A university research group needs a fast indoor delivery robot for its own experiments in balance and motion control. It is a wheeled robot with an articulated arm. The arm carries an open tray of small goods past people, accelerates and brakes hard without spilling them, and lifts them to be handed over. The same machine must carry one standing rider, who holds on to it with both hands.

It works on smooth floors in laboratories and exhibition halls, passes ordinary doors and turns among visitors, so it must sense obstacles ahead. Bystander and rider each need a stop control within reach. If the power fails, the arm must not drop. The group's control software runs on a PC/104 computer and CAN.

This is a premium product: performance comes before cost, but bought parts must be catalogue items. A small prototype workshop builds it. It has no budget for dedicated tooling, and one fitter does all the assembly.

| Need | Target or limit |
|---|---|
| Quantity | 2 a year |
| Load | 2 kg, on a base of 250 × 250 mm |
| Lift of the load above its driving height | at least 200 mm |
| Tilt of the load surface, fore-aft and sideways | at least 20° each way |
| Speed | at least 3 m/s |
| Acceleration with load | at least 5 m/s² |
| Rider | 1,000 N standing |
| Rider's forward push on the hand-hold | 300 N |
| Size in the driving stance | at most 800 long, 650 wide, 1,250 mm high |
| Mass without load | at most 65 kg |
| Supply | 48 V battery, at most 1,700 W |
| End of the arm | ISO 9409-1-50-4-M6 flange, for the group's other equipment |

**Design reasoning**

**Going fast without falling over**

1. **Load cases.** I assume 55 kg plus 2 kg of load. At 5 m/s² that needs 57 × 5 = 285 N at the floor. The load feels gravity tilted by atan(5/9.81) = 27°. To keep the front wheels down, the centre of mass must lie 0.51 of its height ahead of the driven axle. The rider adds 1,000 N on the base and 300 N at the top of the arm.

2. **Base: two driven wheels and two casters.** A pure two-wheel balancer falls when its power fails. Four fixed driven wheels scrub in every turn. I use two 400 mm wheels on a 500 mm track, with 100 mm casters ahead. For a rider the base tips back 27.5° on the large wheels, until the sloping footboard is level.

3. **Wheel drives.** Each wheel needs 285 × 0.2 / 2 = 29 N m. A flat 600 W motor with a 10:1 planetary gearbox gives 45 N m peak and 14 continuous. At 180 rpm the robot runs 3.8 m/s. With a rider each axle carries about 770 N, 29 mm outside its bearing. That bends the 25 mm journal to 14 MPa. Half that load sideways at the tyre brings the 22 mm wheel seat to 87, some 200 with notches; tempered 42CrMo4 endures about 300.

**An arm that is also the counterweight**

4. **Five axes instead of a mast.** A tray hung 200 mm below a pivot swings with a period of 0.9 s. Reaching 3 m/s takes 0.6 s, so it would overshoot. A lifting mast with a powered tilting head keeps the load level, but cannot move its mass forward. With the centre of mass 400 mm up, decision 1 asks for 204 mm ahead of the axle. I therefore use a folding arm: ankle roll and pitch, knee, hip pitch and roll, with two 300 mm links. Folded, the tray's floor is at 960 mm; with the knee at 10° it is at 1,222.

5. **Joint drives.** Each joint has 48 V motors, a toothed belt and a strain-wave reducer. The belt lets each motor lie off its joint's axis, where there is room. The needs below are estimates for full stretch. At the hip I take 8 kg × 5 m/s² × 0.2 m.

| Joint | Need, N m | Continuous / peak | Brake holds |
|---|---|---|---|
| Ankle roll | 42 | 30 / 100 | 208 |
| Ankle pitch | 91 | 36 / 120 | 285 |
| Knee | 46 | 24 / 80 | 180 |
| Hip pitch | 8 | 19 / 50 | 281 |
| Hip roll | 8 | 18 / 50 | 130 |

   The arm may pass through full stretch, but not work there. In the folded driving stance weight asks about 24 N m of ankle pitch, within its 36, and 23 of the knee. Against 24 that is too close for an estimate: the arm must be weighed, and the knee's motors enlarged if need be.

**The rider's hands decide the gears**

6. **Cup reducers at the pitch joints.** The brakes sit before the reducers, so a push on the handlebar passes through the gear teeth. Folded, it asks 300 × 0.675 = 203 N m of ankle pitch, 300 × 0.563 = 169 of the knee and 300 × 0.340 = 102 of the hip. Flat size 25 sets bear only about 110. Size 32 is about 110 mm across, too large for the 104 mm knee. High-torque cup sets keep the small diameter and bear 229, 217 and 107 N m repeatedly. They are longer, so they are sunk 9 mm into the 12 mm cheeks. The roll joints keep flat sets.

7. **Links.** Each is two milled 6061 cheeks, 88 mm apart inside, joined by webs. Ankle roll twists the leaning shin, so its webs are solid, 56 × 10 mm, with four M5 screws in each end. The thigh's are 30 × 10 with a window. Opposite each pitch reducer a 25 × 37 × 7 bearing runs on a hollow 7075 trunnion.

8. **Footboard.** A 6 mm 6061 plate spans 320 mm between the chassis sides. With the rider in the middle it sees 1,000 × 320 / 4 = 80,000 N mm on a section of 1,716 mm³, or 47 MPa. Standing on the front half alone doubles that to about 92 MPa, a third of the yield strength. Strain sensors beneath it detect the rider.

9. **Tray and handlebar.** A 6 mm frame bolts to the flange at the arm's end. The flange has the standard's 31.5 mm recess, because a raised spigot would keep the group's other equipment from seating. A ring pressed into the frame centres it there, and comes off with it. The frame carries the handle's stems directly, so the rider's push never enters the tray's shells. The basin is deepest at the rear, where acceleration drives the load.

**Power, stopping and loose cables**

10. **Supply.** A 48 V, 12 Ah pack feeds a power board with a 40 A main fuse; 1,700 W is 35 A. The controller cuts the wheels' push before the whole draw passes 1,700 W. Driver boards and amplifiers have their own logic supply, so a stop loses no joint position.

11. **Stopping.** One button sits on the tray's back and one at the tail, in one loop. Without a rider, the computer brakes under power and sets the robot on its casters. After two seconds a relay cuts the drives. All seven powered axes have brakes that close without current.

12. **Cables.** The looms cross each pitch joint on its axis, through the trunnion's 18 mm bore, where they twist instead of bending. At the roll joints they hang in loops. Every loom ends in a keyed plug.

13. **Sensing.** Eight ultrasonic units in the pedestal cover the front; a laser scanner looks out of the nose.

**Making two a year**

- Shells: 21 pieces in PA12, sintered from powder, filled and painted. No mould pays at this number. Large shells are split to suit the printer and lap or butt at the joints.
- Chassis plates, deck, footboard and tray frame: 6061, laser-cut, then drilled and tapped on the mill. They stay flat; only the battery strap is bent. The tray frame's hole for its ring is bored.
- Cheeks, cross housings, knee block and neck: milled 6061. Ankle posts: milled 7075.
- Riser, axle housings, sleeves and the tray frame's ring: turned 6061. Axles and input shafts: turned 42CrMo4.
- Motor plates: laser-cut stainless steel, slotted to tension the belts.
- Bought: motors, brakes, reducers, bearings, belts, gearboxes, wheels, casters, battery, computer, amplifiers and sensors.

**Order of assembly and service**

1. Screw the chassis together with its electronics; add wheel drives, casters, tail and footboard.
2. Build the ankle on its yoke plate, riser and deck, and lower it in.
3. Add the right shin cheek with its drive, the webs, then the left cheek with the knee.
4. Add the thigh with hip and neck, then the tray frame with its ring and the lower shell.
5. Lay the cables, sweep each joint, set the home positions and test the stop loop from a bench supply, with the base on a stand.
6. Fit the upper tray shell, handlebar, link covers, wheels, pedestal, fairings, nose and hatch.
7. Fit the battery last, from below. Its cradle hangs in keyholes on four loosened screws, so one person can change it.

**Check against the brief**

| Target | Verdict |
|---|---|
| 2 a year | Met: no dedicated moulds, dies or jigs |
| 2 kg on 250 × 250 | Met: the basin's floor is about 290 long and 278 wide at the rear |
| Lift 200 mm | Met: 262 mm; 200 needs the knee only at 53° |
| Tilt 20° | Met in the driving stance: 38° or more fore-aft, 25° sideways. At full ankle roll the hip's 25° only just levels the tray. Spilling is to be tested |
| 3 m/s | Open: the gearing gives 3.8 m/s, but swivel casters are usually rated for about 1.1. Faster ones must be found |
| 5 m/s² | To be tested: the wheels can push 450 N, but tyre grip and tipping set the limit. Where the centre of mass lies must be worked out first |
| Rider 1,000 N | Missed in part: without support wheels the robot tips if the power fails. Strength of footboard and axles met; side load on the gearbox shafts, and balance, to be tested |
| Push 300 N | Missed: the gears bear it repeatedly at best with the arm folded, and riding needs it raised |
| Size | Met: about 720 × 570 × 1,127 mm, of 800 × 650 × 1,250 |
| 65 kg | To be weighed: estimated 55 kg, without riding pins and support wheels |
| 48 V, 1,700 W | To be tested: full push at top speed would take 450 × 3.8 = 1,700 W before losses, so the controller limits it |
| ISO flange | Met but for the dowel: four M6 on 50 mm, the 6 mm dowel hole, and a 31.5 mm recess, 6.5 mm deep, for equipment to centre in. The dowel stands proud, and must move to the tray frame |
| Arm stays up without power | Met: each brake holds over three times the need at full stretch |
| Stop within reach | Rider met: 122 mm below the handlebar. Bystander open: both buttons face the rear, so one must be added in front |
| Obstacles ahead | Open: the sensors sit about 200 and 344 mm up, and point upward with a rider. The tray needs its own |
| PC/104 and CAN | Met: such a computer, with two CAN ports |
| Catalogue parts | Open: part numbers must be set |
| One fitter | To be tried, on the stand |
| Cost | Not costed |

**What I accept, and what needs work**

- Riding needs the arm raised and leaning forward. Tipped back with the arm folded, the handlebar lies about 107 mm behind the footboard. The footboard's middle is also 125 mm behind the axle, so the rider must stand well forward on it, with the arm as counterweight.
- With the arm straight up, the push asks 300 × 0.94 = 282 N m of ankle pitch. That is above the repeated 229, though below the momentary 408. The knee's brake slips at 180 / 0.64 = 281 N. For riding, a pin across ankle pitch and one across the knee must take the push past gears and brakes. Pins and cheeks have to be worked out for 282 and 300 × 0.64 = 192 N m plus weight; locked, the arm can't help to balance. The cup sets stay: the hip has no pin, and where one is forgotten they bear the push for a moment. The knee's brake would still slip, so a switch at each pin must bar riding without it.
- Folded, ankle pitch has almost no reserve: 203 plus about 24 from weight, against 229. The hip has 102 against 107, folded or raised, and only with the tray level. The supplier must confirm these ratings.
- At 250°/s the ankle's wave generator would turn 6,700 rpm, and at 350°/s the knee's 7,000. Grease allows about 5,600, so the controller holds ankle pitch to 210°/s and the knee to 280 until the supplier clears more.
- The rider stands 365 mm above the floor, balanced on two wheels: if the power fails, the robot tips. For riding it needs support wheels before and behind the axle, just clear of the floor, and a stop must end on these. Their frame must go on with the base propped, and come off for driving: the front ones keep the casters off the floor, and the length limit leaves the rear ones only 800 − 720 = 80 mm. Their reach has to be worked out for braking with a rider, and they add mass.

The model below doesn't have the riding pins and support wheels yet; both hold up its release. Before anyone rides, cut the power with a 1,000 N dummy aboard and load the handlebar with 300 N.

design.py (build123d, millimetres) builds the pieces and their assembly, and ends with product, the parts list, where each made piece names the folder of its shop programs. Its other words: bodies: what moves as one, the first standing still; joins: how the copies of a body hold; joints: a tree, each at 0 in the pose drawn; couples: gears, screws, belts and cables; rolls: how it runs on the floor; cables: drawn only; order: each copy with the way it comes from, and how far; show: about six seconds of the product at work; along: threaded on before the wire is fixed; carries: the load of its use; yearly: how many are made in a year; spec: the ratings, loads, sizes and flows of such a product; drives: what moves each axis; tools: tool points with their payload. Part 1 of 5:

FILE: design.py
"""HuboQ: a fast delivery robot with a self-levelling tray on a five-axis leg; tipped back, it carries a rider."""

import functools
import math

from build123d import *


# ---------------------------------------------------------------- axes (x forward, y to the left, z up)
WHEEL_D, TYRE_W, TRACK = 400, 44, 500
AXLE_Z = WHEEL_D / 2
CASTER_X, CASTER_Y, CASTER_D, CASTER_W, CASTER_TRAIL = 385, 165, 100, 26, 35
ANKLE_X, ANKLE_Z, LINK = 157, 432, 300
SHIN_LEAN, KNEE_BEND = 68, 110  # from upright; from straight
SHIN_ANGLE = 90 - SHIN_LEAN
HIP_FLEX = KNEE_BEND - SHIN_LEAN
ROLL_RANGE, LEAN_RANGE, KNEE_RANGE, HIP_RANGE = 25, (-20, 80), (10, 140), (-90, 80)  # past 81 of lean the shin would lie on the pedestal

# ---------------------------------------------------------------- screws: clearance hole, head bore, pitch
CLEAR = {3: 3.4, 4: 4.5, 5: 5.5, 6: 6.6, 8: 9}
HEAD_BORE = {3: 6.5, 4: 8, 5: 10, 6: 11}
PITCH = {3: 0.5, 4: 0.7, 5: 0.8, 6: 1, 8: 1.25, 12: 1.75}
LEAD_IN = 0.4  # chamfer at seats, spigots and shaft ends
DOWEL_D, DOWEL_L = 4, 10
INSERT_L = 6

# ---------------------------------------------------------------- link covers (u along the link, v toward its back, z across)
COVER_WALL, COVER_EDGE, COVER_FACE, COVER_BULGE, COVER_SLOPE = 2.5, 57, 70, 80, 0.62
COVER_TURN = 40  # how a cover lies in its own frame, which is the printer's
FORK_HALF, KNEE_R, DRUM_HALF, DRUM_GAP = 44, 52, 25, 1.5
KNEE_LIP = 50  # the shin's back ends in a blunt lip, so far short of the knee's axis
DOME_R, DOME_HALF, DOME_SCREW_Y = 87, 42, 16
GUARD_EDGE, GUARD_WALL, GUARD_R = -52.3, 2, (37, 18)  # round the roll belts: its front edge, the room for the brake and for the ankle motor's pulley
GUARD_SLOT = ((-72, -62), (-8, 30), (-45, -22))  # too narrow for a finger; lets out the leads of the brake and the home switch
DOME_LOBES, DOME_LOBE_D, DOME_WAIST, DOME_SLOT = (-16, 24), 22, 4, (-15, 58, 12, 5)  # the scalloped opening above each flank; the flank's slot: x, z, length, width
HIP_OPENING_R, BELLY_OPENING, HIP_RELIEF = 119, 110, (72, 52)
# Outlines, anticlockwise: u, v and the crown at the centre line.
SHIN_OUTLINE = [(-54, -6, 0), (-41, -45, 0), (-5, -67, 0), (49, -82, 1), (123, -89, 2), (185, -91, 3), (228, -88, 3), (278, -70, 2),
                *[(LINK + KNEE_R * math.cos(math.radians(a)), KNEE_R * math.sin(math.radians(a)), 0) for a in (-62, -30, 0, 30, 60, 90, 120, 146)],
                (243, 16, 4), (205, 20, 8), (140, 35, 8), (67, 46, 6), (17, 50, 0), (-27, 42, 0), (-47, 21, 0)]
THIGH_OUTLINE = [(-15, -20, 0), (-6, -52, 4), (14, -69, 6), (59, -85, 7), (115, -91, 7), (174, -83, 7), (230, -64, 8), (280, -50, 3), (318, -39, 0), (340, -19, 0), (349, 12, 0),
                 (333, 45, 0), (293, 60, 0), (223, 57, 0), (126, 30, 0), (66, 14, 0), (10, 2, 0)]
SHIN_PLAN = [(-70, COVER_BULGE - 6), (-15, COVER_BULGE), (45, COVER_BULGE - 1), (85, COVER_FACE + 3), (125, COVER_FACE)]
SHIN_SCREWS = [(69, 23), (191, 5), (60, -67), (208, -65)]
THIGH_SCREWS = [(249, -32), (234, 11), (63, -59), (89, 5)]
SHIN_VENT, THIGH_VENT = (157, -41, -62, 33, 27), (154, -26, 61, 37, 28)  # centre, the slots' angle, half length, half width
VENT_SLOT, VENT_PITCH, VENT_COUNT = 2, 5.4, 10
KNEE_PAD_U, KNEE_PAD_HALF, KNEE_PAD_RISE = 58, 46, 3
KNEE_RING_D, KNEE_RING_BORE, KNEE_RING_H, KNEE_RING_SEAT = 78, 56, 4, 1

# ---------------------------------------------------------------- base shells
SHELL_WALL, SEAM = 3, 0.6
NOSE_REAR = 150
# Plan sections of the nose: height at x = 400, fall toward the front, front, half width, corner radius.
NOSE_ROWS = [(113, -0.03, 458, 206, 80), (140, -0.02, 479, 224, 84), (200, 0.04, 488, 228, 82), (282, 0.16, 481, 212, 78)]
NOSE_DECK = [(293, 0.16, 472, 202, 74), (304, 0.13, 440, 165, 66), (309, 0.11, 405, 110, 55)]
NOSE_BOW, NOSE_FACET = 17, ((219, 275), (213, 110))  # the front's bow in plan; the flat flank's half width at two heights
NOSE_SCREWS = [(264, 299), (261, 188)]
HATCH_HALF, HATCH_REAR, HATCH_BOTTOM, HATCH_RING_GAP, HATCH_SCREW = 126, 391, 160, 19, (406, 115, 305)
SCANNER_X, SCANNER_D, RECESS_HALF, RECESS_Z = 446, 52, 68, (172, 212)
RING_X, RING_R, RING_RIM, RING_FOOT = 238, 173, 10, 296
SHOULDER_HALF, SHOULDER_REAR, SHOULDER_FRONT, SHOULDER_INNER = 186, 104, 238, 146
RING_TOP = [(95, 383), (130, 402), (200, 399), (246, 395), (290, 387), (329, 380), (372, 375), (420, 373)]
WELL_Z, WELL_FRONT, WELL_HALF = 335, 300, 108
SONAR_Z, SONAR_STEP, SONAR_COUNT, SONAR_SLOT = 344, 21.5, 8, (42, 22)
PEDESTAL_BOSS = 174
PEDESTAL_SCREWS = [(x, y) for x in (135, 255) for y in (-92, 92)]
FAIRING_FACE, FAIRING_INNER = 285, SHOULDER_HALF + SEAM
FAIRING_SIDE = [(-154, 200), (-144, 133), (-117, 94), (-55, 72), (17, 70), (119, 97), (235, 130), (290, 140)]  # its rear and lower edge
FAIRING_TOP = [(170, 432), (62, 369), (-48, 299), (-125, 233)]
# The fairing's front wall at each half width: x at five heights.
FAIRING_HEIGHTS = (80, 195, 275, 350, 420)
FAIRING_ROWS = [(FAIRING_INNER - 8, (259, 247, 214, 160, 78)), (262, (258, 245, 216, 168, 88))]
FAIRING_EDGE = [(277, 7), (FAIRING_FACE, 24)]  # half width, set-back of the front wall
FAIRING_TILT = (45, 15)  # how it lies in its own frame, which is the printer's
FAIRING_TABS, FAIRING_ROOT = [(266, 150), (236, 262)], 9
# Inside the fairing, ribs run from a pad at the hub to these points and from each to the next. Pushed in, the pad bears on the axle's bolt, where nothing slides
RIB_ENDS = [(-142, 200), (-131, 139), (-52, 86), (17, 84), (116, 111), (256, 146), (246, 215), (214, 290), (138, 396), (66, 354), (-42, 287), (-115, 224)]
RIB_W, HUB_PAD_D, HUB_PAD_GAP = 5, 36, 1
WHEEL_ROOM = [(30, 267), (142, 267), (158, 272), (168, 277), (192, 277), (208, 268), (212, 262), (232, 226)]  # what the ribs leave free: radius, half width
LAP_L, LAP_T, LAP_GAP = 8, 2.2, 0.2  # tongues behind the seams of the shells
TAIL_LAPS = {"right": [(130, 225), (335, 430)], "left": [(230, 330)]}
NOSE_LUG, NOSE_LUG_W = (452, 11), 20  # each half of the nose is screwed up to the scanner's plate
BOARD_SLOPE, BOARD_REAR = 27.5, (-163, 471)  # the footboard; its rear top edge
BOARD_L, BOARD_HALF, BOARD_T, MAT_T = 290, 174, 6, 2
BOARD_SIDE_SCREWS, BOARD_REAR_SCREWS, BOARD_EDGE = (34, 118, 182, 250), (-123, -61, 0, 61, 123), 10
TAIL_HALF, TAIL_FRONT, TAIL_BOTTOM = 208, 92, 116
# Sections of the tail, parallel to the footboard: depth below it, rear edge, half width, corner radius.
TAIL_TOP = [(0, -9, 182, 16), (30, -28, TAIL_HALF, 38)]
TAIL_ROWS = [(75, -6, TAIL_HALF, 42), (150, 50, 206, 44), (260, 175, 204, 40), (370, 300, 202, 30)]
TAIL_SCREWS = [(-95, 375), (-25, 290), (70, 150)]

# ---------------------------------------------------------------- tray
TRAY_CREASE, TRAY_BACK, TRAY_BACK_FOOT, TRAY_NAPE = 406, 34, 922, 28
# Plan sections: height, rear, half width at the rear, at the middle and at the crease, the front corner, the front.
TRAY_FLOOR = (876, 54, 130, 146, 140, (418, 122), 426)
TRAY_ROWS = [(907, 33, 170, 181, 178, (437, 151), 449), (950, 20, 174, 186, 183, (447, 157), 461), (1015, 11, 176, 188, 185, (448, 158), 463), (1130, 16, 164, 175, 174, (443, 150), 458)]
TRAY_TOP = [(4, 1030), (98, 1120), (198, 1111), (285, 1088), (352, 1058), (416, 1021), (448, 1006), (475, 1000)]
TRAY_SEAM = [(0, 1029), (249, 1020), (480, 989)]
TRAY_RIM, BASIN_REAR, BASIN_FLOOR, BASIN_TAPER = 17, 122, 960, 16  # the basin's floor
RIM_BLEND = 4
TRAY_POST_X, TRAY_POST_Y = (134, 388), 163
TRAY_POSTS = [(x, y) for x in TRAY_POST_X for y in (-TRAY_POST_Y, TRAY_POST_Y)]
TRAY_SLOT, TRAY_HEAD_BORE = (5.8, 4.8), 8.5  # the two shells shrink unequally, so their screws stand in slots that point at the pattern's middle
TRAY_FEET = [(x, y) for x in (135, 345) for y in (-75, 75)]
CHEVRON_HALF, CHEVRON_Z, CHEVRON_TIP = 136, 982, 958
HANDLE_X, HANDLE_Z, HANDLE_D, HANDLE_HALF, GRIP_D, GRIP_L, STEM_Y, STEM_T, STEM_W = 47, 1107, 22, 150, 36, 100, 40, 10, 34
HAND_FRONT, HAND_FLOOR, HAND_HALF, HAND_R = 105, 1050, 158, 45  # the hollow for the rider's hands, between the tray's flanks
RIDER_STOP = (9, 985)  # x and z of the rider's stop button, on the tray's back

# ---------------------------------------------------------------- column joints
CHEEK_IN, CHEEK_OUT, POCKET_FLOOR, COVER_SEAT = 44, 56, 47.5, 62
PILOT = 1.5  # depth of the pilot recesses
# The roll joints have flat strain-wave sets on crossed-roller bearings, by size. z runs from the circular spline's seat to the output face.
UNIT_D, UNIT_BORE, UNIT_L = {25: 85, 20: 70}, {25: 63.5, 20: 51}, {25: 33.5, 20: 29.5}
SPLINE_T, FLEX_L, FLEX_PCD, RACE_D = {25: 7, 20: 6}, {25: 17, 20: 14}, {25: 30, 20: 24}, {25: 56, 20: 50}
CASE_PCD, CASE_SCREWS, CASE_SCREW_L = {25: 75, 20: 62}, 12, {25: 35, 20: 30}
FLEX_SCREWS, FLEX_SCREW = 9, {25: 5, 20: 4}
REGISTER_D, REGISTER_H, FLEX_BORE, GROUND = {25: 68.5, 20: 56}, 1.5, 15, 0.01  # ground spigots centre the bearing on the circular spline, and the flexspline on the bearing
OUTPUT_D, OUTPUT_PCD, OUTPUT_PROUD, ISLAND_D = 48, 39, 3.5, 22
OUTPUT_PIN_ANGLE, PIN_LAND, PIN_WAIST = 60, 1, 3.2  # the pilot centres an output; a diamond pin, relieved toward the axis and away from it, only clocks it
# The pitch joints bear the rider's push on the handle. They have high-torque cup sets of the same diameters, sunk in the cheek round the input bearings
CUP_FLOOR = 3
UNIT_Z, CUP_SINK = CHEEK_OUT - CUP_FLOOR, CHEEK_OUT - CUP_FLOOR - CHEEK_IN  # the circular spline's seat: from the link's middle, and from the cheek's inner face
CUP_SPLINE_T, CUP_REGISTER, CUP_L, CUP_BOSS, CUP_BORE = {25: 10, 20: 7.5}, {25: 67, 20: 54}, {25: 34, 20: 29}, {25: 40, 20: 33}, {25: 20, 20: 16}
CUP_WALL, CUP_BOSS_T, CUP_SCREWS = 0.8, 3, 8
CUP_SCREW, CUP_CASE_SCREW, DRIVE_SCREW = {25: (6, 12), 20: (5, 10)}, {25: (4, 20), 20: (3, 16)}, {25: (6, 35), 20: (6, 40)}  # thread, length; class 12.9
CUP_BEARING, CUP_PROUD = {25: (58, 83, 12), 20: (52, 68, 11)}, 1  # between its rings, outside, width; the inner ring stands proud of the outer
DRIVE_PCD, DRIVE_PILOT, DRIVE_PILOT_H, DRIVE_PIN_ANGLE = 42, 16, 2.5, 67.5  # a pitch joint's output flange
INPUT_BEARING, SUPPORT_BEARING, AXLE_BEARING = (8, 16, 5), (25, 37, 7), (25, 52, 20.6)  # 688, 6805, 3205
INPUT_D, COLLAR_D, INPUT_WAY, FLAT = 8, 10, 11, 0.5
PRESS, SLIP, CORE_FILLET = 0.008, 0.02, 6.5  # on the diameter: a bearing's journal, a pilot
WAVE_HUB, INPUT_SEAT, SUPPORT_SEAT = (3.5, 9.5), INPUT_BEARING[1] - PRESS, SUPPORT_BEARING[1] - PRESS
CORE_HALF, CORE_R, CORE_REAR, TAIL_FLAG = 13.5, 26, -42.5, 35
FLANGE_X, FLANGE_D, FLANGE_T, HUB_RIM = {25: 44, 20: 37}, {25: 87, 20: 76}, 9, 3
LUG_T, LUG_HALF, LUG_FOOT, LUG_TOP, LUG_SCREW_Y = 7, 24.5, 26, 60, 20
ROLL_MOTOR = {25: (8, 42), 20: (0, 43)}  # y and z in its cross housing; the ankle's stands aside, clear of the pitch joint's bearing
TRUNNION_T, TRUNNION_FLANGE, TRUNNION_D, TRUNNION_BORE, TRUNNION_WAY = 7.5, 52, 28, 18, (17, 20)  # the way: diameter, height
POST_REAR, POST_EYE_R = (-51.5, -43.5), 23.5
MOTOR_D, ANKLE_MOTOR_D, MOTOR_L, MOTOR_SHAFT, MOTOR_SHAFT_L, ENCODER_L = 30, 40, 64, 5, 17, 6
MOTOR_PILOT, MOTOR_PCD, PLATE_EAR = {30: 10, 40: 16}, {30: 19, 40: 28}, {30: 19.5, 40: 24.5}  # by the motor's diameter
MOTOR_Z, PLATE_T, TWIN_EAR, TENSION, TWIN_SPAN = 49, 3, 17, 1.5, 33
# Every axis has a brake that holds when its current is off: at the pitch joints on a motor's rear, at the roll joints on the input shaft, behind the pulley.
MOTOR_BRAKE, ROLL_BRAKE, ROLL_BRAKE_PCD, ROLL_BRAKE_HUB, WHEEL_BRAKE = (40, 21), (56, 14), 49, (20, 6), (71, 16)  # diameter, length
BRAKE_EAR, BRAKE_EAR_D, BRAKE_SPACER, BRAKE_PLATE_T, BRAKE_PLATE_BORE = (28.5, 13), 10, 11, 3, 12
BELT_PITCH, BELT_W, BELT_T, PULLEY_W, PULLEY_Z, ROLL_PULLEY_X = 3, 6, 1.3, 9, 57, -52
# Each joint: reducer size and ratio, teeth on the motor and on the input shaft.
GEARING = {"ankle roll": (25, 160, 27, 50), "ankle pitch": (25, 160, 32, 38), "knee": (25, 120, 20, 20), "hip pitch": (20, 100, 16, 30), "hip roll": (20, 100, 16, 29)}
ANKLE_MOTOR, KNEE_MOTORS, HIP_MOTOR = (130, -28), (228, -31), (159.5, -22)
HOME_D, HOME_R, HOME_GAP, HOME_L, HOME_SHORT, ROLL_HOME = 6, 31, 1, 45, 16, (13, -31)
HOME_ANGLE = {"ankle pitch": 140, "knee": 140, "hip pitch": -52}  # each switch sees one edge in its joint's range, and passes no cable
SHIN_CHEEK = [(0, 45), (70, 38), (140, 28), (205, 13), (255, 4), (LINK, 0), (319, -40.8), (275, -62, 60), (215, -82, 60), (125, -82, 60), (52, -75, 20), (-26, -36.7)]
THIGH_CHEEK = [(LINK, 38), (225, 46, 60), (126, 22, 60), (64, 7, 6), (56, -24, 20), (42, -48, 10), (40, -72, 8), (115, -84, 60), (174, -76, 60), (230, -56, 60), (309, -36.9)]
WEB_W, WEB_T, WEB_SCREWS, CHEEK_SINK = 30, 10, (-10, 10), 5.5
SHIN_WEB_W, SHIN_WEB_SCREWS = 56, (-22, -10, 10, 22)  # the ankle's roll twists the leaning shin, so its webs are long and solid
SHIN_WEBS, THIGH_WEBS = [(165, -71), (142, 13)], [(150, -67), (150, 13)]
# The knee's whole torque passes from the block's bar into the thigh's cheeks, so the bar is wide and its screws stand far apart
KNEE_BAR, KNEE_BAR_SCREW, KNEE_BAR_SCREWS = ((62, 92), (-75, -4)), 6, [(u, v) for u in (70, 84) for v in (-67, -12)]
KNEE_BAR_DOWEL = (77, -40)
DRIVER, DRIVER_HOLES, DRIVER_Z, PCB_T = (78, 52), (71, 45), 54.5, 1.6  # the board's top is level with the cheek, so that its plugs lie over it
# Its sockets, x along it from the window away, y across it from the motors' edge away; each channel has its own at -x or +x.
CHANNEL_X, MOTOR_SOCKET_Y, BRAKE_SOCKET, ENCODER_SOCKET, HOME_SOCKET = 15.5, -19.2, (27.8, -22.6), (35, -9), (35, 3)
BUS_SOCKET, LINK_SOCKETS = (-18, 14.4), [(-11.8, 15.5), (-5.6, 15.5)]
DRIVERS = {"knee": (206, -30), "ankle": (112, -30), "hip": (146, -27)}
WINDOW_D, WINDOW_R, WINDOW_OFF, FUSE_PEG = 24, 5, 54, (-12.4, 27.75, 2.4)
BRACKET_T, DOME_SEAT = 3, 80
# Two stops end the column's folding. A padded pin across the shin comes to rest on the ankle's front post; a pin in the knee block runs in a groove of the shin's right cheek.
STOP_D, STOP_DEPTH, REST_AT, REST_L, REST_PAD = 12, 6.5, (101, 20), 100, (18, 24)  # the pad: diameter, length
KNEE_STOP_R, KNEE_STOP_ANGLE, KNEE_STOP_L, KNEE_STOP_SEAT, KNEE_OVERRUN = 34, -55, 55, STOP_D - 0.03, 2.5
BUSH_WALL, BUSH_LIP, BUSH_PLAY = 1, 1, 0.2
CLIP_W, CLIP_T, CLIP_REACH = 8, 1, 10
CLIPS = {"ankle": (59, -30, 10), "knee": (270, -2, 8), "hip": (224, -14, 8)}  # u, v, the bundle's diameter

# ---------------------------------------------------------------- yoke and neck
YOKE_X, YOKE_HALF, YOKE_T, YOKE_WAY = (100, 268), 75, 15, (28, 26)
YOKE_PROPS, PROP_D = [(252, y) for y in (-57, 57)], 8  # its front corners are screwed down to the deck through spacers
RISER_X, RISER_D, RISER_BORE, RISER_SPIGOT, RISER_PCD, SPIGOT_H = 180, 146, 88, 100, 130, 3
POST_T, FRONT_POST_T, POST_WAIST, POST_FOOT, POST_SCREW_Y, POST_DOWEL_Y = 12, 18, 12.5, 34, 27, 9
NECK_X, NECK_HALF, NECK_FLANGE, NECK_JOINT, NECK_TOP, NECK_EYE_R = (-66, 96), 23, 34, 88, 115, 30
NECK_LEG, NECK_LENS, NECK_TONGUE, NECK_POST_SCREWS, NECK_WAY, NECK_WAY_D = (-30, 44), (-46, 65), 78, (-48, 84, 12), 57, 10
ARCH_T, ARCH, ARCH_SCREWS = 3, [(-28, 62), (9, 78), (50, 66), (78, 34)], [(-37, 64), (-16, 83), (62, 83), (88, 59)]
HIP_CAP_D, HIP_CAP_PLUG = 72, 18
TRAY_PILOT, TRAY_RECESS, TRAY_BORE, TRAY_PCD = 31.5, 6.5, 20, 50  # ISO 9409-1-50-4-M6
TRAY_RING = 31.4  # centres the tray frame in the flange's recess
FRAME_X, FRAME_HALF, FRAME_T = (74, 358), 92, 6
STEM_SCREWS, STEM_SINK, STEM_RIB, STEM_KNEE = (86, 108, 170, 240), 11.4, 20, 124  # each stem's foot is a rib on the frame
HANDLE_WALL, TRAY_POST_Z, TRAY_SENSOR_X = 2, 955, 325

# ---------------------------------------------------------------- chassis
SIDE_IN, SIDE_OUT, FLOOR_TOP, FLOOR_T, FLOOR_X = 160, 170, 125, 5, (-55, 334)
DECK_TOP, DECK_T, DECK_X, DECK_SCREWS = 292, 10, (102, 290), (80, 135)
RISER_H = WELL_Z - YOKE_T - DECK_TOP
MEMBER_X, MEMBER_T, MEMBER_SCREWS, MEMBER_WAY, MEMBER_WAY_Z = (109, 275), 10, (185, 255), (68, 62, 10), 228  # the way: width, height, corner
FLOOR_SCREWS, BEAM_X, BEAM_HALF, BEAM_T, BEAM_SCREWS = (-35, 150, 315), (336, 404), 178, 20, (345, 363)
DEVICE_Y, DEVICE_Z, DEVICE, DEVICE_HOLES, SPACER_L = 92, 205, (100, 80), (90, 70), 6
BATTERY, STRAP_W, STRAP_T, STRAP_R, STRAP_FOOT = (152, 256, 72), 50, 2, 2, 24
FOAM_T, FOAM_SET = 3, 2  # the foam under the strap: free and squeezed
CRADLE_HALF, CRADLE_TAB, CRADLE_T, CRADLE_SCREW_Y = 145, 166, 6, (-90, 110)  # the screws stand unevenly, so that the battery goes in one way only
KEYHOLE_D, KEYHOLE_SLIDE, GUIDE_H, GUIDE_TAPER, GUIDE_W = 10, 9, 10, 7, 12
AMPLIFIER_H, COMPUTER, COMPUTER_HOLES, COMPUTER_Z = 28, (100, 106, 46), (50, 118), 209  # the computer's case goes round PC/104 boards of 90.17 x 95.89
# Keyed sockets in the lids: x, y, width, height.
AMPLIFIER_SOCKETS = {"supply": (-24, 24, 12, 7), "motor": (0, 24, 14, 7), "brake": (24, 24, 8, 6), "logic": (-24, 0, 10, 6), "encoder": (24, 0, 14, 6), "CAN in": (-14, -24, 12, 6), "CAN out": (14, -24, 12, 6)}
COMPUTER_SOCKETS = {name: (x, y, 14, 7) for name, (x, y) in zip(("scanner", "base CAN", "power board", "service", "radio", "supply", "sonar", "left rider", "right rider", "home switch"),
                                                                 [(x, y) for y in (-24, 8) for x in (-28, 0, 28)] + [(x, 38) for x in (-33, -11, 11, 33)])}
# The power board's sockets: x, y down from its middle, height. Sockets that differ in their job differ in their shape.
POWER_SOCKETS = {"Battery": (-32.4, -29, 16), "Contactor": (-4, -15.6, 16), "Right wheel": (-31, 26.5, 12), "Left wheel": (-17, 26.5, 12), "Column": (-3, 26.5, 12), "Braking resistor": (10, 9, 12),
                 "Charging socket": (31, -33, 11), "Main switch": (29, -22, 11), "Converter": (43, -21, 11), "Coil": (42.5, -7, 7), "Stop button": (42.5, 6, 7),
                 "Computer": (-33.5, 35.5, 6), "Right logic": (-22, 35.5, 6), "Left logic": (-12.5, 35.5, 6), "Column control": (0, 35.5, 6)}
FLOOR_UNITS = {"Inertial unit": (0, 0, 30, 36, 14), "Converter": (0, 95, 60, 80, 24), "Brake resistor": (0, -95, 40, 90, 20), "Contactor": (314, 0, 36, 44, 58)}  # x, y, size
RADIO_AT, SCANNER_PLATE, SCANNER_HOLES = (-110, 330), (378, 474, 30), 23
GEARBOX_D, GEARBOX_PILOT, GEARBOX_PCD, GEARBOX_SHAFT, GEARBOX_SHAFT_L, WHEEL_RATIO = 80, 60, 70, 20, 32, 10
SLEEVE_FLANGE, AXLE_FLANGE_T, WHEEL_MOTOR_Z = 3, 7, (-79, -119)
SLEEVE_GAP = 0.15  # before the axle bearing's outer ring, so that the flanges always seat first
AXLE_TUBE_D, AXLE_FLANGE_D, AXLE_SEAT_Z, AXLE_SOCKET_D, AXLE_END_D, AXLE_END_Z, KEY_W, KEY_L = 59, 88, 51, 34, 22, 105, 6, 22
KEY_DEPTH, KEYWAY_DEPTH, AXLE_THREAD, RUN_OUT = 3.5, 2.8, 16, (7, 36)  # the hole that the keyway runs out in: diameter, height
RIM_D, RIM_INSIDE, SPOKES = 330, 290, 6
SIPES, SIPE_L, SIPE_W, SIPE_DEPTH, SIPE_OFF, SIPE_ANGLE = 60, 30, 1.5, 1.2, 10, 30
FOOT_GRIP, SONAR_SEAT, HATCH_LEDGE, HATCH_GRIP = 8, 7.5, 294, 6
PANEL_X, PANEL_Z, PANEL_Y, PANEL_HOLE = -203, 392, (45, 95), 22.3
COLLAR_BORE, COLLAR_WALL, COLLAR_H = 48, 4, 25  # guards each stop button


# ================================================================ helpers
def polar(r, degrees):
    return r * math.cos(math.radians(degrees)), r * math.sin(math.radians(degrees))


def circle_of(pcd, count, start=0):
    return [polar(pcd / 2, start + 360 * k / count) for k in range(count)]


def rod(d, start, end):
    """A cylinder from one point to another."""
    way = Vector(end) - Vector(start)
    return Solid.make_cylinder(d / 2, way.length, Plane(start, z_dir=way))


def brick(x, y, z):
    """A box between two values on each axis."""
    return Solid.make_box(*(abs(b - a) for a, b in (x, y, z)), Plane((min(x), min(y), min(z))))


def outline(points, plane=Plane.XY, r=0):
    """A polygon's face; a third number at a corner is its own radius."""
    with BuildSketch(plane) as s:
        Polygon(*[p[:2] for p in points], align=None)
        for p in points:
            if radius := (p[2] if len(p) > 2 else r):
                fillet(s.vertices().sort_by_distance(Vector(*p[:2]))[0], radius)
    return s.sketch.face()


def oblong(length, width, plane=Plane.XY, at=(0, 0), angle=0):
    with BuildSketch() as s:
        SlotOverall(length, width)
    return plane * Pos(*at) * Rot(0, 0, angle) * s.sketch.face()


def prism(face, way):
    return Solid.extrude(face, Vector(way))


def side_plane(y):
    """x and z of the product, at that y."""
    return Plane((0, y, 0), (1, 0, 0), (0, -1, 0))


def curved(smooth, corners, plane):
    """A face bounded by one spline and, on from its end, straight lines."""
    rest = [smooth[-1], *corners, smooth[0]]
    return plane * Face(Wire([Edge.make_spline([Vector(*p) for p in smooth]), *(Edge.make_line(Vector(*a), Vector(*b)) for a, b in zip(rest, rest[1:]))]))


def wrapped(circles):
    """The face that a band encloses round (centre, radius) circles, listed anticlockwise."""
    normals = []
    for (a, ra), (b, rb) in zip(circles, circles[1:] + circles[:1]):
        normals.append(math.degrees(math.atan2((b - a).Y, (b - a).X) - math.acos((ra - rb) / (b - a).length)))
    edges = []
    for k, (centre, r) in enumerate(circles):
        start, wrap = normals[k - 1], (normals[k] - normals[k - 1]) % 360
        spots = [centre + Vector(*polar(r, start + wrap * share)) for share in (0, 0.5, 1)]
        after, after_r = circles[(k + 1) % len(circles)]
        edges += [Edge.make_three_point_arc(*spots), Edge.make_line(spots[2], after + Vector(*polar(after_r, normals[k])))]
    return Face(Wire(edges))


def turned(profile):
    """The solid of revolution about z of (radius, z) corners."""
    return Solid.revolve(outline(profile, Plane.XZ), 360, Axis.Z)


def along(at, way, length):
    return Vector(at) + Vector(way) * length


def cut(*tools):
    add(list(tools), mode=Mode.SUBTRACT)


def tapped(m, at, way, depth=None, through=None):
    """A thread at its major diameter; a blind one has its core hole three pitches deeper."""
    if through:
        return rod(m, at, along(at, way, through))
    return rod(m, at, along(at, way, depth)) + rod(m - PITCH[m], at, along(at, way, depth + 3 * PITCH[m]))


def screw_hole(m, at, way, length, sink=0):
    """A clearance hole, counterbored by sink."""
    hole = rod(CLEAR[m], at, along(at, way, length))
    return hole + rod(HEAD_BORE[m], at, along(at, way, sink)) if sink else hole


def seat(d, at, way, depth):
    """A fitting bore with its lead-in."""
    r = d / 2
    return Plane(at, z_dir=way).location * turned([(0, 0), (r + LEAD_IN, 0), (r, LEAD_IN), (r, depth), (0, depth)])


def insert_hole(m, at, way):
    return rod(m + 1, at, along(at, way, INSERT_L + 2))


UP, DOWN, FORE, AFT, LEFT, RIGHT = (0, 0, 1), (0, 0, -1), (1, 0, 0), (-1, 0, 0), (0, 1, 0), (0, -1, 0)
ANKLE = Pos(ANKLE_X, 0, ANKLE_Z)
SHIN = ANKLE * Rot(90, 0, 0) * Rot(0, 0, SHIN_ANGLE)  # a link's own frame: u, v, and z to the robot's right
THIGH = SHIN * Pos(LINK, 0, 0) * Rot(0, 0, KNEE_BEND)
HIP = Pos((THIGH * Pos(LINK, 0, 0)).position)
HIP_X, HIP_Z = HIP.position.X, HIP.position.Z
FOOTBOARD = Pos(BOARD_REAR[0], 0, BOARD_REAR[1]) * Rot(0, BOARD_SLOPE, 0)  # x down the board, z = 0 on the mat


# ================================================================ link covers
def link_ring(points, z, inset, crown=0.0):
    """The link's outline at z, drawn in by inset."""
    spots = [Vector(p[0], p[1], z) for p in points]
    run, moved = [0.0], []
    for k, p in enumerate(spots):
        before, after = p - spots[k - 1], spots[(k + 1) % len(spots)] - p
        way = (before.normalized() * after.length + after.normalized() * before.length).normalized()
        moved.append(p + Vector(-way.Y, way.X) * (inset - crown * points[k][2]))
        run.append(run[-1] + after.length)
    return Wire([Edge.make_spline(moved, periodic=True, parameters=run)])


@functools.cache
def link_body(link, wall=0.0):
    """The right half of a link's outer form; with a wall, the room inside it."""
    points = SHIN_OUTLINE if link == "shin" else THIGH_OUTLINE
    edge, top = COVER_EDGE - wall / 4, COVER_BULGE + 3 if link == "shin" else COVER_FACE - wall
    with BuildPart() as body:
        add(Solid.make_loft([link_ring(points, z, wall, 1 - (z / edge) ** 2) for z in (-wall / 2, edge / 2, edge)]))
        add(Solid.make_loft([link_ring(points, edge, wall), link_ring(points, top, wall + COVER_SLOPE * (top - edge))], ruled=True))
        if link == "shin":
            plan = [Vector(u, 120, z - wall) for u, z in SHIN_PLAN]
            corners = [plan[-1], (400, 120, COVER_FACE - wall), (400, 120, 100), (plan[0].X, 120, 100), plan[0]]
            flank = [Edge.make_spline(plan, [(1, 0, 0.2), (1, 0, 0)]), *(Edge.make_line(a, b) for a, b in zip(corners, corners[1:]))]
            cut(prism(Face(Wire(flank)), (0, -240, 0)))
    return body.part.solid()


def vent_slots(u, v, angle, half_length, half_width):
    slots = []
    for k in range(VENT_COUNT):
        across = (k - (VENT_COUNT - 1) / 2) * VENT_PITCH
        length = 2 * half_length * math.sqrt(1 - (across / half_width) ** 2)
        du, dv = polar(across, angle + 90)
        slots.append(prism(oblong(round(length), VENT_SLOT, Plane.XY.offset(COVER_EDGE + 4), (u + du, v + dv), angle), (0, 0, 20)))
    return slots


def cover_screws(link, screws):
    """Bosses down to the cheek, with the screw heads sunk in them."""
    for u, v in screws:
        add(rod(9, (u, v, CHEEK_OUT), (u, v, COVER_BULGE)) & link_body(link, COVER_WALL / 2))
    cut(*(screw_hole(3, (u, v, COVER_BULGE + 5), DOWN, 32, COVER_BULGE + 5 - COVER_SEAT) for u, v in screws))


def shin_cover():
    with BuildPart() as p:
        add(link_body("shin"))
        cut(link_body("shin", COVER_WALL))
        cut(rod(2 * (DOME_R + 3), (0, 0, -1), (0, 0, FORK_HALF)), brick((-70, BELLY_OPENING), (-110, -20), (-1, FORK_HALF)))
        cut(rod(2 * (KNEE_R + DRUM_GAP), (LINK, 0, -1), (LINK, 0, DRUM_HALF + 1)), brick((LINK - 12, LINK + 60), (-80, -10), (-1, DRUM_HALF + 1)))
        cut(brick((LINK - KNEE_LIP, LINK), (0, KNEE_R), (-1, DRUM_HALF + 1)))
        cut(turned([(KNEE_RING_BORE / 2 - 0.2, COVER_FACE - KNEE_RING_SEAT), (KNEE_RING_D / 2 + 0.2, COVER_FACE - KNEE_RING_SEAT), (KNEE_RING_D / 2 + 0.2, 75), (KNEE_RING_BORE / 2 - 0.2, 75)]).moved(Pos(LINK, 0, 0)))
        cut(*vent_slots(*SHIN_VENT))
        cover_screws("shin", SHIN_SCREWS)
    return p.part


def thigh_cover():
    drum = KNEE_R - 0.5
    with BuildPart() as p:
        add(link_body("thigh"))
        pad = Solid.make_loft([link_ring(THIGH_OUTLINE, z, -KNEE_PAD_RISE, 1 - (z / COVER_EDGE) ** 2) for z in (0, COVER_EDGE / 2, COVER_EDGE)])
        add(pad & prism(outline([(-20, -5), (KNEE_PAD_U, -5), (KNEE_PAD_U, KNEE_PAD_HALF, 16), (-20, KNEE_PAD_HALF)], Plane.XZ.offset(55)), (0, -60, 0)))
        cut(link_body("thigh", COVER_WALL))
        cut(rod(2 * HIP_OPENING_R, (LINK, 0, -1), (LINK, 0, FORK_HALF)), rod(2 * HIP_RELIEF[0], (LINK, 0, -1), (LINK, 0, HIP_RELIEF[1])))
        cut(rod(2 * (KNEE_R + 2.5), (0, 0, -1), (0, 0, 80)), prism(outline([(-40, -90), (13, -90), (9, -40), (50, -20), (70, 22), (-40, 22)], Plane.XY.offset(-1)), (0, 0, 80)))
        # The drum that closes the knee's slot, and the rib that carries it.
        band = rod(2 * drum, (0, 0, 0), (0, 0, DRUM_HALF)) - rod(2 * (drum - COVER_WALL), (0, 0, 0), (0, 0, DRUM_HALF))
        add(band & brick((-60, 13), (-60, 0), (0, DRUM_HALF)))
        add(prism(outline([(10.2, -49), (13, -48.5), (15.5, -73.5), (12.2, -71.5)]), (0, 0, DRUM_HALF)))
        cut(*vent_slots(*THIGH_VENT))
        cover_screws("thigh", THIGH_SCREWS)
    return p.part


def mirrored(piece, about):
    with BuildPart() as p:
        add(mirror(piece, about, mode=Mode.PRIVATE))
    return p.part


def laid(piece, at):
    with BuildPart() as p:
        add(piece.moved(at))
    return p.part


@functools.cache
def make_shin_cover_right():
    return laid(shin_cover(), Rot(0, 0, COVER_TURN))


@functools.cache
def make_thigh_cover_right():
    return laid(thigh_cover(), Rot(0, 0, COVER_TURN))


@functools.cache
def make_shin_cover_left():
    return mirrored(make_shin_cover_right(), Plane.XY)


@functools.cache
def make_thigh_cover_left():
    return mirrored(make_thigh_cover_right(), Plane.XY)


@functools.cache
def make_knee_ring():
    inner, outer = KNEE_RING_BORE / 2, KNEE_RING_D / 2
    with BuildPart() as p:
        add(turned([(inner, 0), (outer, 0), (outer, KNEE_RING_SEAT + 0.5), (outer - 4, KNEE_RING_H), (inner + 4, KNEE_RING_H), (inner, KNEE_RING_SEAT + 0.5)]))
    return p.part


def belt_room(grow):
    """Round the ankle's roll belt, from the guard's edge back."""
    wheels = [(Vector(*spot), r + grow) for spot, r in zip(((0, 0), ROLL_MOTOR[25]), GUARD_R)]
    return prism(Plane.YZ.offset(GUARD_EDGE) * wrapped(wheels), (-40, 0, 0))


@functools.cache
def make_ankle_dome():
    """Covers the ankle's roll motor and guards its belt; it stands on the dome bracket."""
    with BuildPart() as p:
        Sphere(DOME_R, rotation=(90, 0, 0))
        Sphere(DOME_R - COVER_WALL, rotation=(90, 0, 0), mode=Mode.SUBTRACT)
        for side in (-1, 1):
            add(rod(2 * math.sqrt((DOME_R - 1) ** 2 - DOME_HALF**2), (0, side * (DOME_HALF - COVER_WALL), 0), (0, side * DOME_HALF, 0)))
        add(prism(outline([(-95, -42), (-57, -42), (-57, 15), (-22, 48), (62, 48), (62, 95), (-95, 95)], side_plane(DOME_HALF)), (0, -2 * DOME_HALF, 0)), mode=Mode.INTERSECT)
        add((belt_room(GUARD_WALL) - belt_room(0) - brick(*GUARD_SLOT)) & Solid.make_sphere(DOME_R - 1, Plane.XZ))
        x, z, length, width = DOME_SLOT
        for side in (-1, 1):
            flank = side * (DOME_HALF - COVER_WALL)
            scallop = brick(DOME_LOBES, (flank, flank - side * DOME_WAIST), (LUG_TOP, DOME_R)) + [rod(DOME_LOBE_D, (lobe, flank, LUG_TOP), (lobe, flank, DOME_R)) for lobe in DOME_LOBES]
            cut(scallop & brick((-DOME_R, DOME_R), (0, flank), (0, DOME_R)), prism(oblong(length, width, side_plane(flank), (x, z), 90), (0, side * COVER_WALL, 0)))
        for y in (-DOME_SCREW_Y, DOME_SCREW_Y):
            add(rod(9, (0, y, LUG_TOP + BRACKET_T), (0, y, DOME_R - 3.2)))
            cut(screw_hole(3, (0, y, DOME_R), DOWN, DOME_R - LUG_TOP, DOME_R - DOME_SEAT))
    return p.part


# ================================================================ base shells
def nose_section(z, fall, front, half, r, wall, lift=0.0):
    front, half, r = front - wall, half - wall, r - wall
    spot = lambda x, y: Vector(x, y, z + lift - fall * (x - 400))
    side = [(front - NOSE_BOW - r - 25, half), (front - NOSE_BOW - 0.34 * r, half - 0.27 * r), (front - NOSE_BOW * 0.6, half - 1.25 * r)]
    bow = [spot(x, -y) for x, y in side] + [spot(front, 0)] + [spot(x, y) for x, y in reversed(side)]
    rear = [bow[-1], spot(NOSE_REAR - wall, half), spot(NOSE_REAR - wall, -half), bow[0]]
    ways = [Vector(1, 0, -fall) * 85, Vector(-1, 0, fall) * 85]
    return Wire([Edge.make_spline(bow, ways, parameters=[0, 1, 2, 3.4, 4.8, 5.8, 6.8], scale=False), *(Edge.make_line(a, b) for a, b in zip(rear, rear[1:]))])


@functools.cache
def nose_body(wall=0.0):
    """The nose's outer form; with a wall, the room inside it, open below and behind."""
    skirt = [nose_section(*row, wall * share, wall * lift) for row, share, lift in zip(NOSE_ROWS, (2.2, 1, 1, 1), (-1 / 3, 1 / 3, 0, -1 / 3))]
    deck = [nose_section(*row, wall * share, -wall * sink) for row, share, sink in zip(NOSE_DECK, (0.5, 0.2, 0.1), (0.9, 1, 1))]
    (top, high), (bottom, low) = NOSE_FACET
    lean = (top - bottom) / (high - low)
    with BuildPart() as body:
        add([Solid.make_loft(skirt), Solid.make_loft([skirt[-1], deck[0]], ruled=True), Solid.make_loft(deck)])
        for side in (-1, 1):
            flank = [(side * (top - wall + lean * (z - high)), z) for z in (60, 360)]
            cut(prism(outline([*flank, (side * 260, 360), (side * 260, 60)], Plane.YZ.offset(100)), (400, 0, 0)))
    return body.part.solid()


def hatch_zone(gap):
    """The part of the nose that the hatch takes, grown by gap."""
    half = HATCH_HALF + gap
    front = prism(outline([(-half, HATCH_BOTTOM - gap, 18), (half, HATCH_BOTTOM - gap, 18), (half, 340), (-half, 340)], Plane.YZ.offset(380)), (120, 0, 0))
    plan = prism(outline([(HATCH_REAR - gap, -half - 0.1, 14), (500, -half - 0.1), (500, half + 0.1), (HATCH_REAR - gap, half + 0.1, 14)], Plane.XY.offset(140)), (0, 0, 200))
    return (front & plan) - rod(2 * (RING_R + HATCH_RING_GAP - gap), (RING_X, 0, 270), (RING_X, 0, 345))


def fairing_section(y, fronts, wall, back=0.0):
    """The fairing before its edges are trimmed; the front wall is set back toward the axle."""
    points = []
    for x, z in zip(fronts, FAIRING_HEIGHTS):
        way = Vector(x, z - AXLE_Z + 50).normalized()
        points.append((x - way.X * (wall + back), z - way.Y * (wall + back)))
    return curved(points, [(-170 - wall, points[-1][1]), (-170 - wall, 40 - wall), (points[0][0], 40 - wall)], side_plane(-y)).outer_wire()


@functools.cache
def fairing_body(wall=0.0):
    (inner, root), (shoulder, fronts) = FAIRING_ROWS
    edge = [fairing_section(shoulder - max(wall, 0) / 4, fronts, wall), *(fairing_section(y - wall * share, fronts, wall * (1.3 - share), back) for (y, back), share in zip(FAIRING_EDGE, (0.7, 1)))]
    with BuildPart() as body:
        add([Solid.make_loft([fairing_section(inner - abs(wall), root, wall), edge[0]], ruled=True), Solid.make_loft(edge)])
    return body.part.solid()


def fairing_ribs():
    hub, face, deep = (0, AXLE_Z), side_plane(-FAIRING_FACE), (0, FAIRING_FACE - WHEEL_ROOM[-1][1], 0)
    pad = SIDE_IN + AXLE_END_Z + 4 + 0.55 * 8 + HUB_PAD_GAP
    with BuildSketch(face) as s:
        for a, b in (*((hub, end) for end in RIB_ENDS), *zip(RIB_ENDS, RIB_ENDS[1:] + RIB_ENDS[:1])):
            add(oblong(math.dist(a, b) + RIB_W, RIB_W, at=((a[0] + b[0]) / 2, (a[1] + b[1]) / 2), angle=math.degrees(math.atan2(b[1] - a[1], b[0] - a[0]))))
        with Locations(hub):
            Circle(HUB_PAD_D / 2 + RIB_W)
    room = turned([(0, pad), (HUB_PAD_D / 2, pad), *WHEEL_ROOM, (WHEEL_ROOM[-1][0], 200), (0, 200)]).moved(Pos(0, 0, AXLE_Z) * Rot(90, 0, 0))
    return (prism(s.sketch.face(), deep) - room) & fairing_body(SHELL_WALL / 2)


@functools.cache
def fairing_right():
    """In the product's frame."""
    with BuildPart() as p:
        add(fairing_body())
        cut(fairing_body(SHELL_WALL))
        edges = [Edge.make_spline([Vector(*q) for q in FAIRING_SIDE]), Edge.make_line(Vector(*FAIRING_SIDE[-1]), Vector(*FAIRING_TOP[0]) + Vector(120, 0)),
                 Edge.make_line(Vector(*FAIRING_TOP[0]) + Vector(120, 0), Vector(*FAIRING_TOP[0])), Edge.make_spline([Vector(*q) for q in (*FAIRING_TOP, FAIRING_SIDE[0])])]
        add(prism(side_plane(-FAIRING_INNER) * Face(Wire(edges)), (0, -110, 0)), mode=Mode.INTERSECT)
        add(fairing_ribs())
        # A thicker root, and feet that reach the chassis side under the nose
        add((fairing_body(SHELL_WALL / 2) - fairing_body(FAIRING_ROOT)) & brick((150, 300), (-FAIRING_INNER, -FAIRING_INNER - 36), (134, 300)))
        for x, z in FAIRING_TABS:
            foot = prism(oblong(48, 26, side_plane(-SIDE_OUT), (x - 13, z)), (0, SIDE_OUT - FAIRING_INNER - 6, 0))
            add(foot - (fairing_body(SHELL_WALL / 2) & brick((0, 300), (-300, -FAIRING_INNER), (0, 500))))
            cut(screw_hole(4, (x, -FAIRING_INNER - 12, z), LEFT, 40, FAIRING_INNER + 12 - SIDE_OUT - FOOT_GRIP))
    return p.part


def fairing_frame(side):
    return Pos(0, 0, AXLE_Z) * Rot(0, -FAIRING_TILT[0], 0) * Rot(0, 0, side * FAIRING_TILT[1])


@functools.cache
def make_fairing_right():
    return laid(fairing_right(), fairing_frame(-1).inverse())


@functools.cache
def make_fairing_left():
    return mirrored(make_fairing_right(), Plane.XZ)


def pedestal_plan(z, inset):
    """The ring with its two shoulders."""
    r, half = RING_R - inset, SHOULDER_HALF - inset
    neck = polar(r, 86)
    step = [(RING_X + neck[0], neck[1]), (SHOULDER_FRONT - 6 - inset / 2, half - 4), (SHOULDER_FRONT - 24 - inset / 2, half)]
    rear = SHOULDER_REAR + inset
    spot = lambda x, y: Vector(x, y, z)
    edges = [Edge.make_three_point_arc(spot(step[0][0], -step[0][1]), spot(RING_X + r, 0), spot(*step[0])), Edge.make_line(spot(rear, half), spot(rear, -half))]
    for side in (-1, 1):
        edges += [Edge.make_three_point_arc(*(spot(x, side * y) for x, y in step)), Edge.make_line(spot(step[2][0], side * half), spot(rear, side * half))]
    return Face(Wire(edges))


def well(grow):
    """The hollow that the leg stands in, open to the rear."""
    def section(z, front, half, r):
        return outline([(60, -half - grow), (front + grow, -half - grow, r), (front + grow, half + grow, r), (60, half + grow)], Plane.XY.offset(z - grow)).outer_wire()
    front = RING_X + RING_R - RING_RIM
    return Solid.make_loft([section(WELL_Z, WELL_FRONT, WELL_HALF, 30), section(376, front, SHOULDER_INNER + 6, 148), section(412, front + 1, SHOULDER_INNER + 8, 149)], ruled=True)


def sonar_places():
    """z out of the ring, x along it."""
    return [Pos(RING_X, 0, SONAR_Z) * Rot(0, 0, (k - (SONAR_COUNT - 1) / 2) * SONAR_STEP) * Pos(RING_R, 0, 0) * Plane.YZ.location for k in range(SONAR_COUNT)]


@functools.cache
def make_pedestal():
    def under_top(drop):
        return prism(curved([(x, z - drop) for x, z in RING_TOP], [(RING_TOP[-1][0], 280), (RING_TOP[0][0], 280)], side_plane(200)), (0, -400, 0))
    with BuildPart() as p:
        add(prism(pedestal_plan(RING_FOOT, 0), (0, 0, 120)) & under_top(0))
        chamfer([e for e in p.edges() if e.bounding_box().min.Z > 365 and e.center().X > SHOULDER_REAR + 5], 4)
        room = (prism(pedestal_plan(RING_FOOT - 1, SHELL_WALL), (0, 0, 120)) & under_top(SHELL_WALL + 2)) - well(SHELL_WALL)
        cut(well(0), room)
        cut(prism(outline([(60, -YOKE_HALF - 1), (YOKE_X[1] + 1, -YOKE_HALF - 1, 13), (YOKE_X[1] + 1, YOKE_HALF + 1, 13), (60, YOKE_HALF + 1)], Plane.XY.offset(280)), (0, 0, 60)))
        for place in sonar_places():
            add(prism(oblong(SONAR_SLOT[0] + 5, SONAR_SLOT[1] + 5, Plane.XY.offset(-2.5)), (0, 0, -SONAR_SEAT)).moved(place))
            cut(prism(oblong(*SONAR_SLOT, Plane.XY.offset(1)), (0, 0, -SONAR_SEAT - 1)).moved(place), rod(8, (0, 0, 0), (0, 0, -12)).moved(place))
        for side in (-1, 1):
            x, z = NOSE_SCREWS[0]
            add(rod(11, (x, side * (SIDE_OUT - 8), z), (x, side * PEDESTAL_BOSS, z)))
            cut(insert_hole(4, (x, side * PEDESTAL_BOSS, z), (0, -side, 0)))
        for x, y in PEDESTAL_SCREWS:
            add(rod(13, (x, y, DECK_TOP), (x, y, WELL_Z - 1)))
            cut(screw_hole(4, (x, y, WELL_Z + 5), DOWN, 60, WELL_Z + 5 - DECK_TOP - FOOT_GRIP))
    return p.part

@functools.cache
def nose_shell():
    return nose_body() - nose_body(SHELL_WALL)


@functools.cache
def make_nose_right():
    """The nose is split on its centre line to suit the printer"""
    x, y, z = HATCH_SCREW
    with BuildPart() as p:
        add(nose_shell() & brick((160, 500), (-250, 0), (90, 350)))
        cut(hatch_zone(SEAM), fairing_body(-SEAM), brick((100, 185), (-FAIRING_INNER, 1), (280, 350)))
        cut(prism(pedestal_plan(RING_FOOT - 10, -SEAM), (0, 0, 70)))
        # The ledge that the hatch is screwed to.
        add(prism(outline([(x - 24, -y - 22), (x + 9, -y - 22), (x + 9, -y + 9), (x - 18, -y + 9)], Plane.XY.offset(HATCH_LEDGE - 10), 4), (0, 0, 30)) & (nose_body(SHELL_WALL / 2) - (hatch_zone(SEAM) & brick((380, 500), (-140, 0), (HATCH_LEDGE, 340)))))
        cut(insert_hole(4, (x, -y, HATCH_LEDGE), DOWN))
        (x, y), seat_z = NOSE_LUG, FLOOR_TOP + BEAM_T
        add(brick((x - 9, 500), (-y - NOSE_LUG_W / 2, -y + NOSE_LUG_W / 2), (seat_z - FOOT_GRIP, seat_z)) & nose_body(SHELL_WALL / 2))
        cut(screw_hole(4, (x, -y, seat_z), DOWN, FOOT_GRIP), rod(HEAD_BORE[4], (x, -y, seat_z - FOOT_GRIP), (x, -y, 100)))
        for (x, z), foot in zip(NOSE_SCREWS, (PEDESTAL_BOSS, SIDE_OUT)):
            add(rod(13, (x, -foot, z), (x, -230, z)) & nose_body(SHELL_WALL / 2))
            cut(screw_hole(4, (x, -235, z), LEFT, 70, 235 - foot - FOOT_GRIP))
    return p.part


@functools.cache
def make_nose_left():
    return mirrored(make_nose_right(), Plane.XZ)


@functools.cache
def make_hatch():
    def recess(grow):
        low, high = RECESS_Z
        window = lambda x, half, bottom: outline([(-half - grow, bottom - grow), (half + grow, bottom - grow), (half + grow, high + grow), (-half - grow, high + grow)], Plane.YZ.offset(x)).outer_wire()
        return Solid.make_loft([window(SCANNER_X + 8 - grow, RECESS_HALF - 28, low + 12), window(490, RECESS_HALF + 6, low - 4)], ruled=True)
    x, y, z = HATCH_SCREW
    with BuildPart() as p:
        add(nose_shell() & hatch_zone(0))
        add(recess(SHELL_WALL) & nose_body(SHELL_WALL / 2))
        cut(recess(0), rod(SCANNER_D + 4, (SCANNER_X, 0, 150), (SCANNER_X, 0, 230)))
        for side in (-1, 1):
            add(rod(13, (x, side * y, HATCH_LEDGE), (x, side * y, z + 5)) & nose_body(SHELL_WALL / 2))
            cut(screw_hole(4, (x, side * y, z + 10), DOWN, 30, z + 10 - HATCH_LEDGE - HATCH_GRIP))
    return p.part


@functools.cache
def tail_body(wall=0.0):
    def section(depth, rear, half, r, sink=0.0):
        corners = [(rear + wall, -half + wall, r - wall), (520, -half + wall), (520, half - wall), (rear + wall, half - wall, r - wall)]
        return outline(corners, Plane(FOOTBOARD).offset(-depth - sink)).outer_wire()
    with BuildPart() as body:
        add(Solid.make_loft([section(*TAIL_TOP[0], wall), section(*TAIL_TOP[1], wall / 3)], ruled=True))
        add(Solid.make_loft([section(*TAIL_TOP[1], wall / 3), *(section(*row, -wall / 2) for row in TAIL_ROWS)]))
        add(brick((-250, TAIL_FRONT + wall), (-250, wall), (TAIL_BOTTOM - wall, 500)), mode=Mode.INTERSECT)
    return body.part.solid()


def panel_seat(x, y, z):
    """A flat seat in a rear wall for a 22 mm button or socket."""
    add(rod(42, (x, y, z), (x + 15, y, z)))
    cut(rod(PANEL_HOLE, (x, y, z), (x + 5, y, z)), rod(35, (x + 4, y, z), (x + 20, y, z)))


def collar(x, y, z, inside):
    """Stands as high as a stop button, so that only a hand presses it."""
    return rod(COLLAR_BORE + 2 * COLLAR_WALL, (x - COLLAR_H, y, z), (x + 30, y, z)) - inside - rod(COLLAR_BORE, (x - COLLAR_H, y, z), (x, y, z)) - rod(35, (x, y, z), (x + 30, y, z))


def lap(form, zone, seam):
    """A tongue behind a shell's wall, within a zone. It is rooted on the near side of the seam's plane, and reaches straight across it, along the plane's z."""
    near = seam.location * brick((-1500, 1500), (-1500, 1500), (-LAP_L, 0))
    inner = form(SHELL_WALL + LAP_GAP + LAP_T)
    root = (form(SHELL_WALL / 2) & (zone & near)) - inner
    strip = (form(SHELL_WALL + LAP_GAP) & (zone & near)) - inner
    ends = [face for face in strip.faces() if abs(seam.to_local_coords(face.center()).Z) < 1e-3]
    return [root, *(prism(face, seam.z_dir * LAP_L) for face in ends)]


def tail_laps(hand):
    """The halves' tongues take turns along the seam, so that neither can stand proud."""
    return [solid for heights in TAIL_LAPS[hand] for solid in lap(tail_body, brick((-250, -100), (-20, 20), heights), Plane((0, 0, 0), FORE, LEFT))]


@functools.cache
def tail_half():
    """The tail is split on its centre line to suit the printer"""
    under = -MAT_T - BOARD_T
    with BuildPart() as p:
        add(tail_body())
        cut(tail_body(SHELL_WALL))
        # A ledge under the footboard's rear edge, with inserts for its screws.
        add(brick((-20, BOARD_EDGE + 7), (-140, 0), (under - 10, -1)).moved(FOOTBOARD) & tail_body(SHELL_WALL / 2))
        cut(prism(outline([(-SEAM, -BOARD_HALF - SEAM, 8), (400, -BOARD_HALF - SEAM), (400, 5), (-SEAM, 5)], Plane(FOOTBOARD).offset(under)), Plane(FOOTBOARD).z_dir * 12))
        cut(*(insert_hole(4, (BOARD_EDGE, y, under), DOWN).moved(FOOTBOARD) for y in BOARD_REAR_SCREWS if y < 0))
        cut(rod(7, (BOARD_EDGE, 0, under), (BOARD_EDGE, 0, under - 3)).moved(FOOTBOARD))
        cut(rod(AXLE_TUBE_D + 4, (0, -SIDE_OUT, AXLE_Z), (0, -220, AXLE_Z)))
        for x, z in TAIL_SCREWS:
            add(rod(13, (x, -SIDE_OUT, z), (x, -220, z)) & tail_body(SHELL_WALL / 2))
            cut(screw_hole(4, (x, -225, z), LEFT, 60, 225 - SIDE_OUT - FOOT_GRIP))
        # Flat seats for the stop button, switches and charging socket
        for y in PANEL_Y:
            panel_seat(PANEL_X, -y, PANEL_Z)
    return p.part


@functools.cache
def make_tail_right():
    with BuildPart() as p:
        add(tail_half())
        add(tail_laps("right"))
        add(collar(PANEL_X, -PANEL_Y[0], PANEL_Z, tail_body(SHELL_WALL / 2)))
    return p.part


@functools.cache
def make_tail_left():
    with BuildPart() as p:
        add(tail_half())
        add(tail_laps("left"))
    return mirrored(p.part, Plane.XZ)


# ================================================================ tray
def tray_section(row, inset=0.0, lift=0.0, rear=None):
    z, back, rear_half, half, crease_half, (corner_x, corner_y), front = row
    back, r = (back + inset if rear is None else rear), 22
    spot = lambda x, y: Vector(x, y, z + lift)
    edges = [Edge.make_line(spot(back, -rear_half + inset + r), spot(back, rear_half - inset - r))]
    for s in (-1, 1):
        a, b, c = spot(back + r, s * (rear_half - inset)), spot(TRAY_CREASE - inset / 3, s * (crease_half - inset)), spot(corner_x - inset * 0.9, s * (corner_y - inset * 0.6))
        edges += [Edge.make_three_point_arc(spot(back, s * (rear_half - inset - r)), spot(back + 0.3 * r, s * (rear_half - inset - 0.32 * r)), a),
                  Edge.make_three_point_arc(a, spot(260, s * (half - inset)), b), Edge.make_line(b, c),
                  Edge.make_three_point_arc(c, spot(front - inset - 0.36 * (front - corner_x), s * corner_y / 2), spot(front - inset, 0))]
    return Wire(edges)


def under_tray_top(drop):
    points = [(x + drop * (k < 2) * 0.7, z - drop) for k, (x, z) in enumerate(TRAY_TOP)]
    return prism(curved(points[1:], [(points[-1][0], 860), (points[0][0], 860), points[0]], side_plane(200)), (0, -400, 0))


@functools.cache
def tray_body(wall=0.0):
    rows = [tray_section(row, wall, wall / 3 * (k == 0)) for k, row in enumerate(TRAY_ROWS)]
    with BuildPart() as body:
        add([Solid.make_loft([tray_section(TRAY_FLOOR, wall / 2, wall), rows[0]], ruled=True), Solid.make_loft(rows)])
        add(under_tray_top(wall), mode=Mode.INTERSECT)
    return body.part.solid()


def basin(grow):
    row = TRAY_ROWS[2]
    inset = TRAY_RIM + 4 - grow
    return Solid.make_loft([tray_section(row, inset + BASIN_TAPER, BASIN_FLOOR - grow - row[0], BASIN_REAR + 12 - grow), tray_section(row, inset, -18, BASIN_REAR + 4 - grow),
                            tray_section(row, inset + 6, 125, BASIN_REAR - grow)], ruled=True)
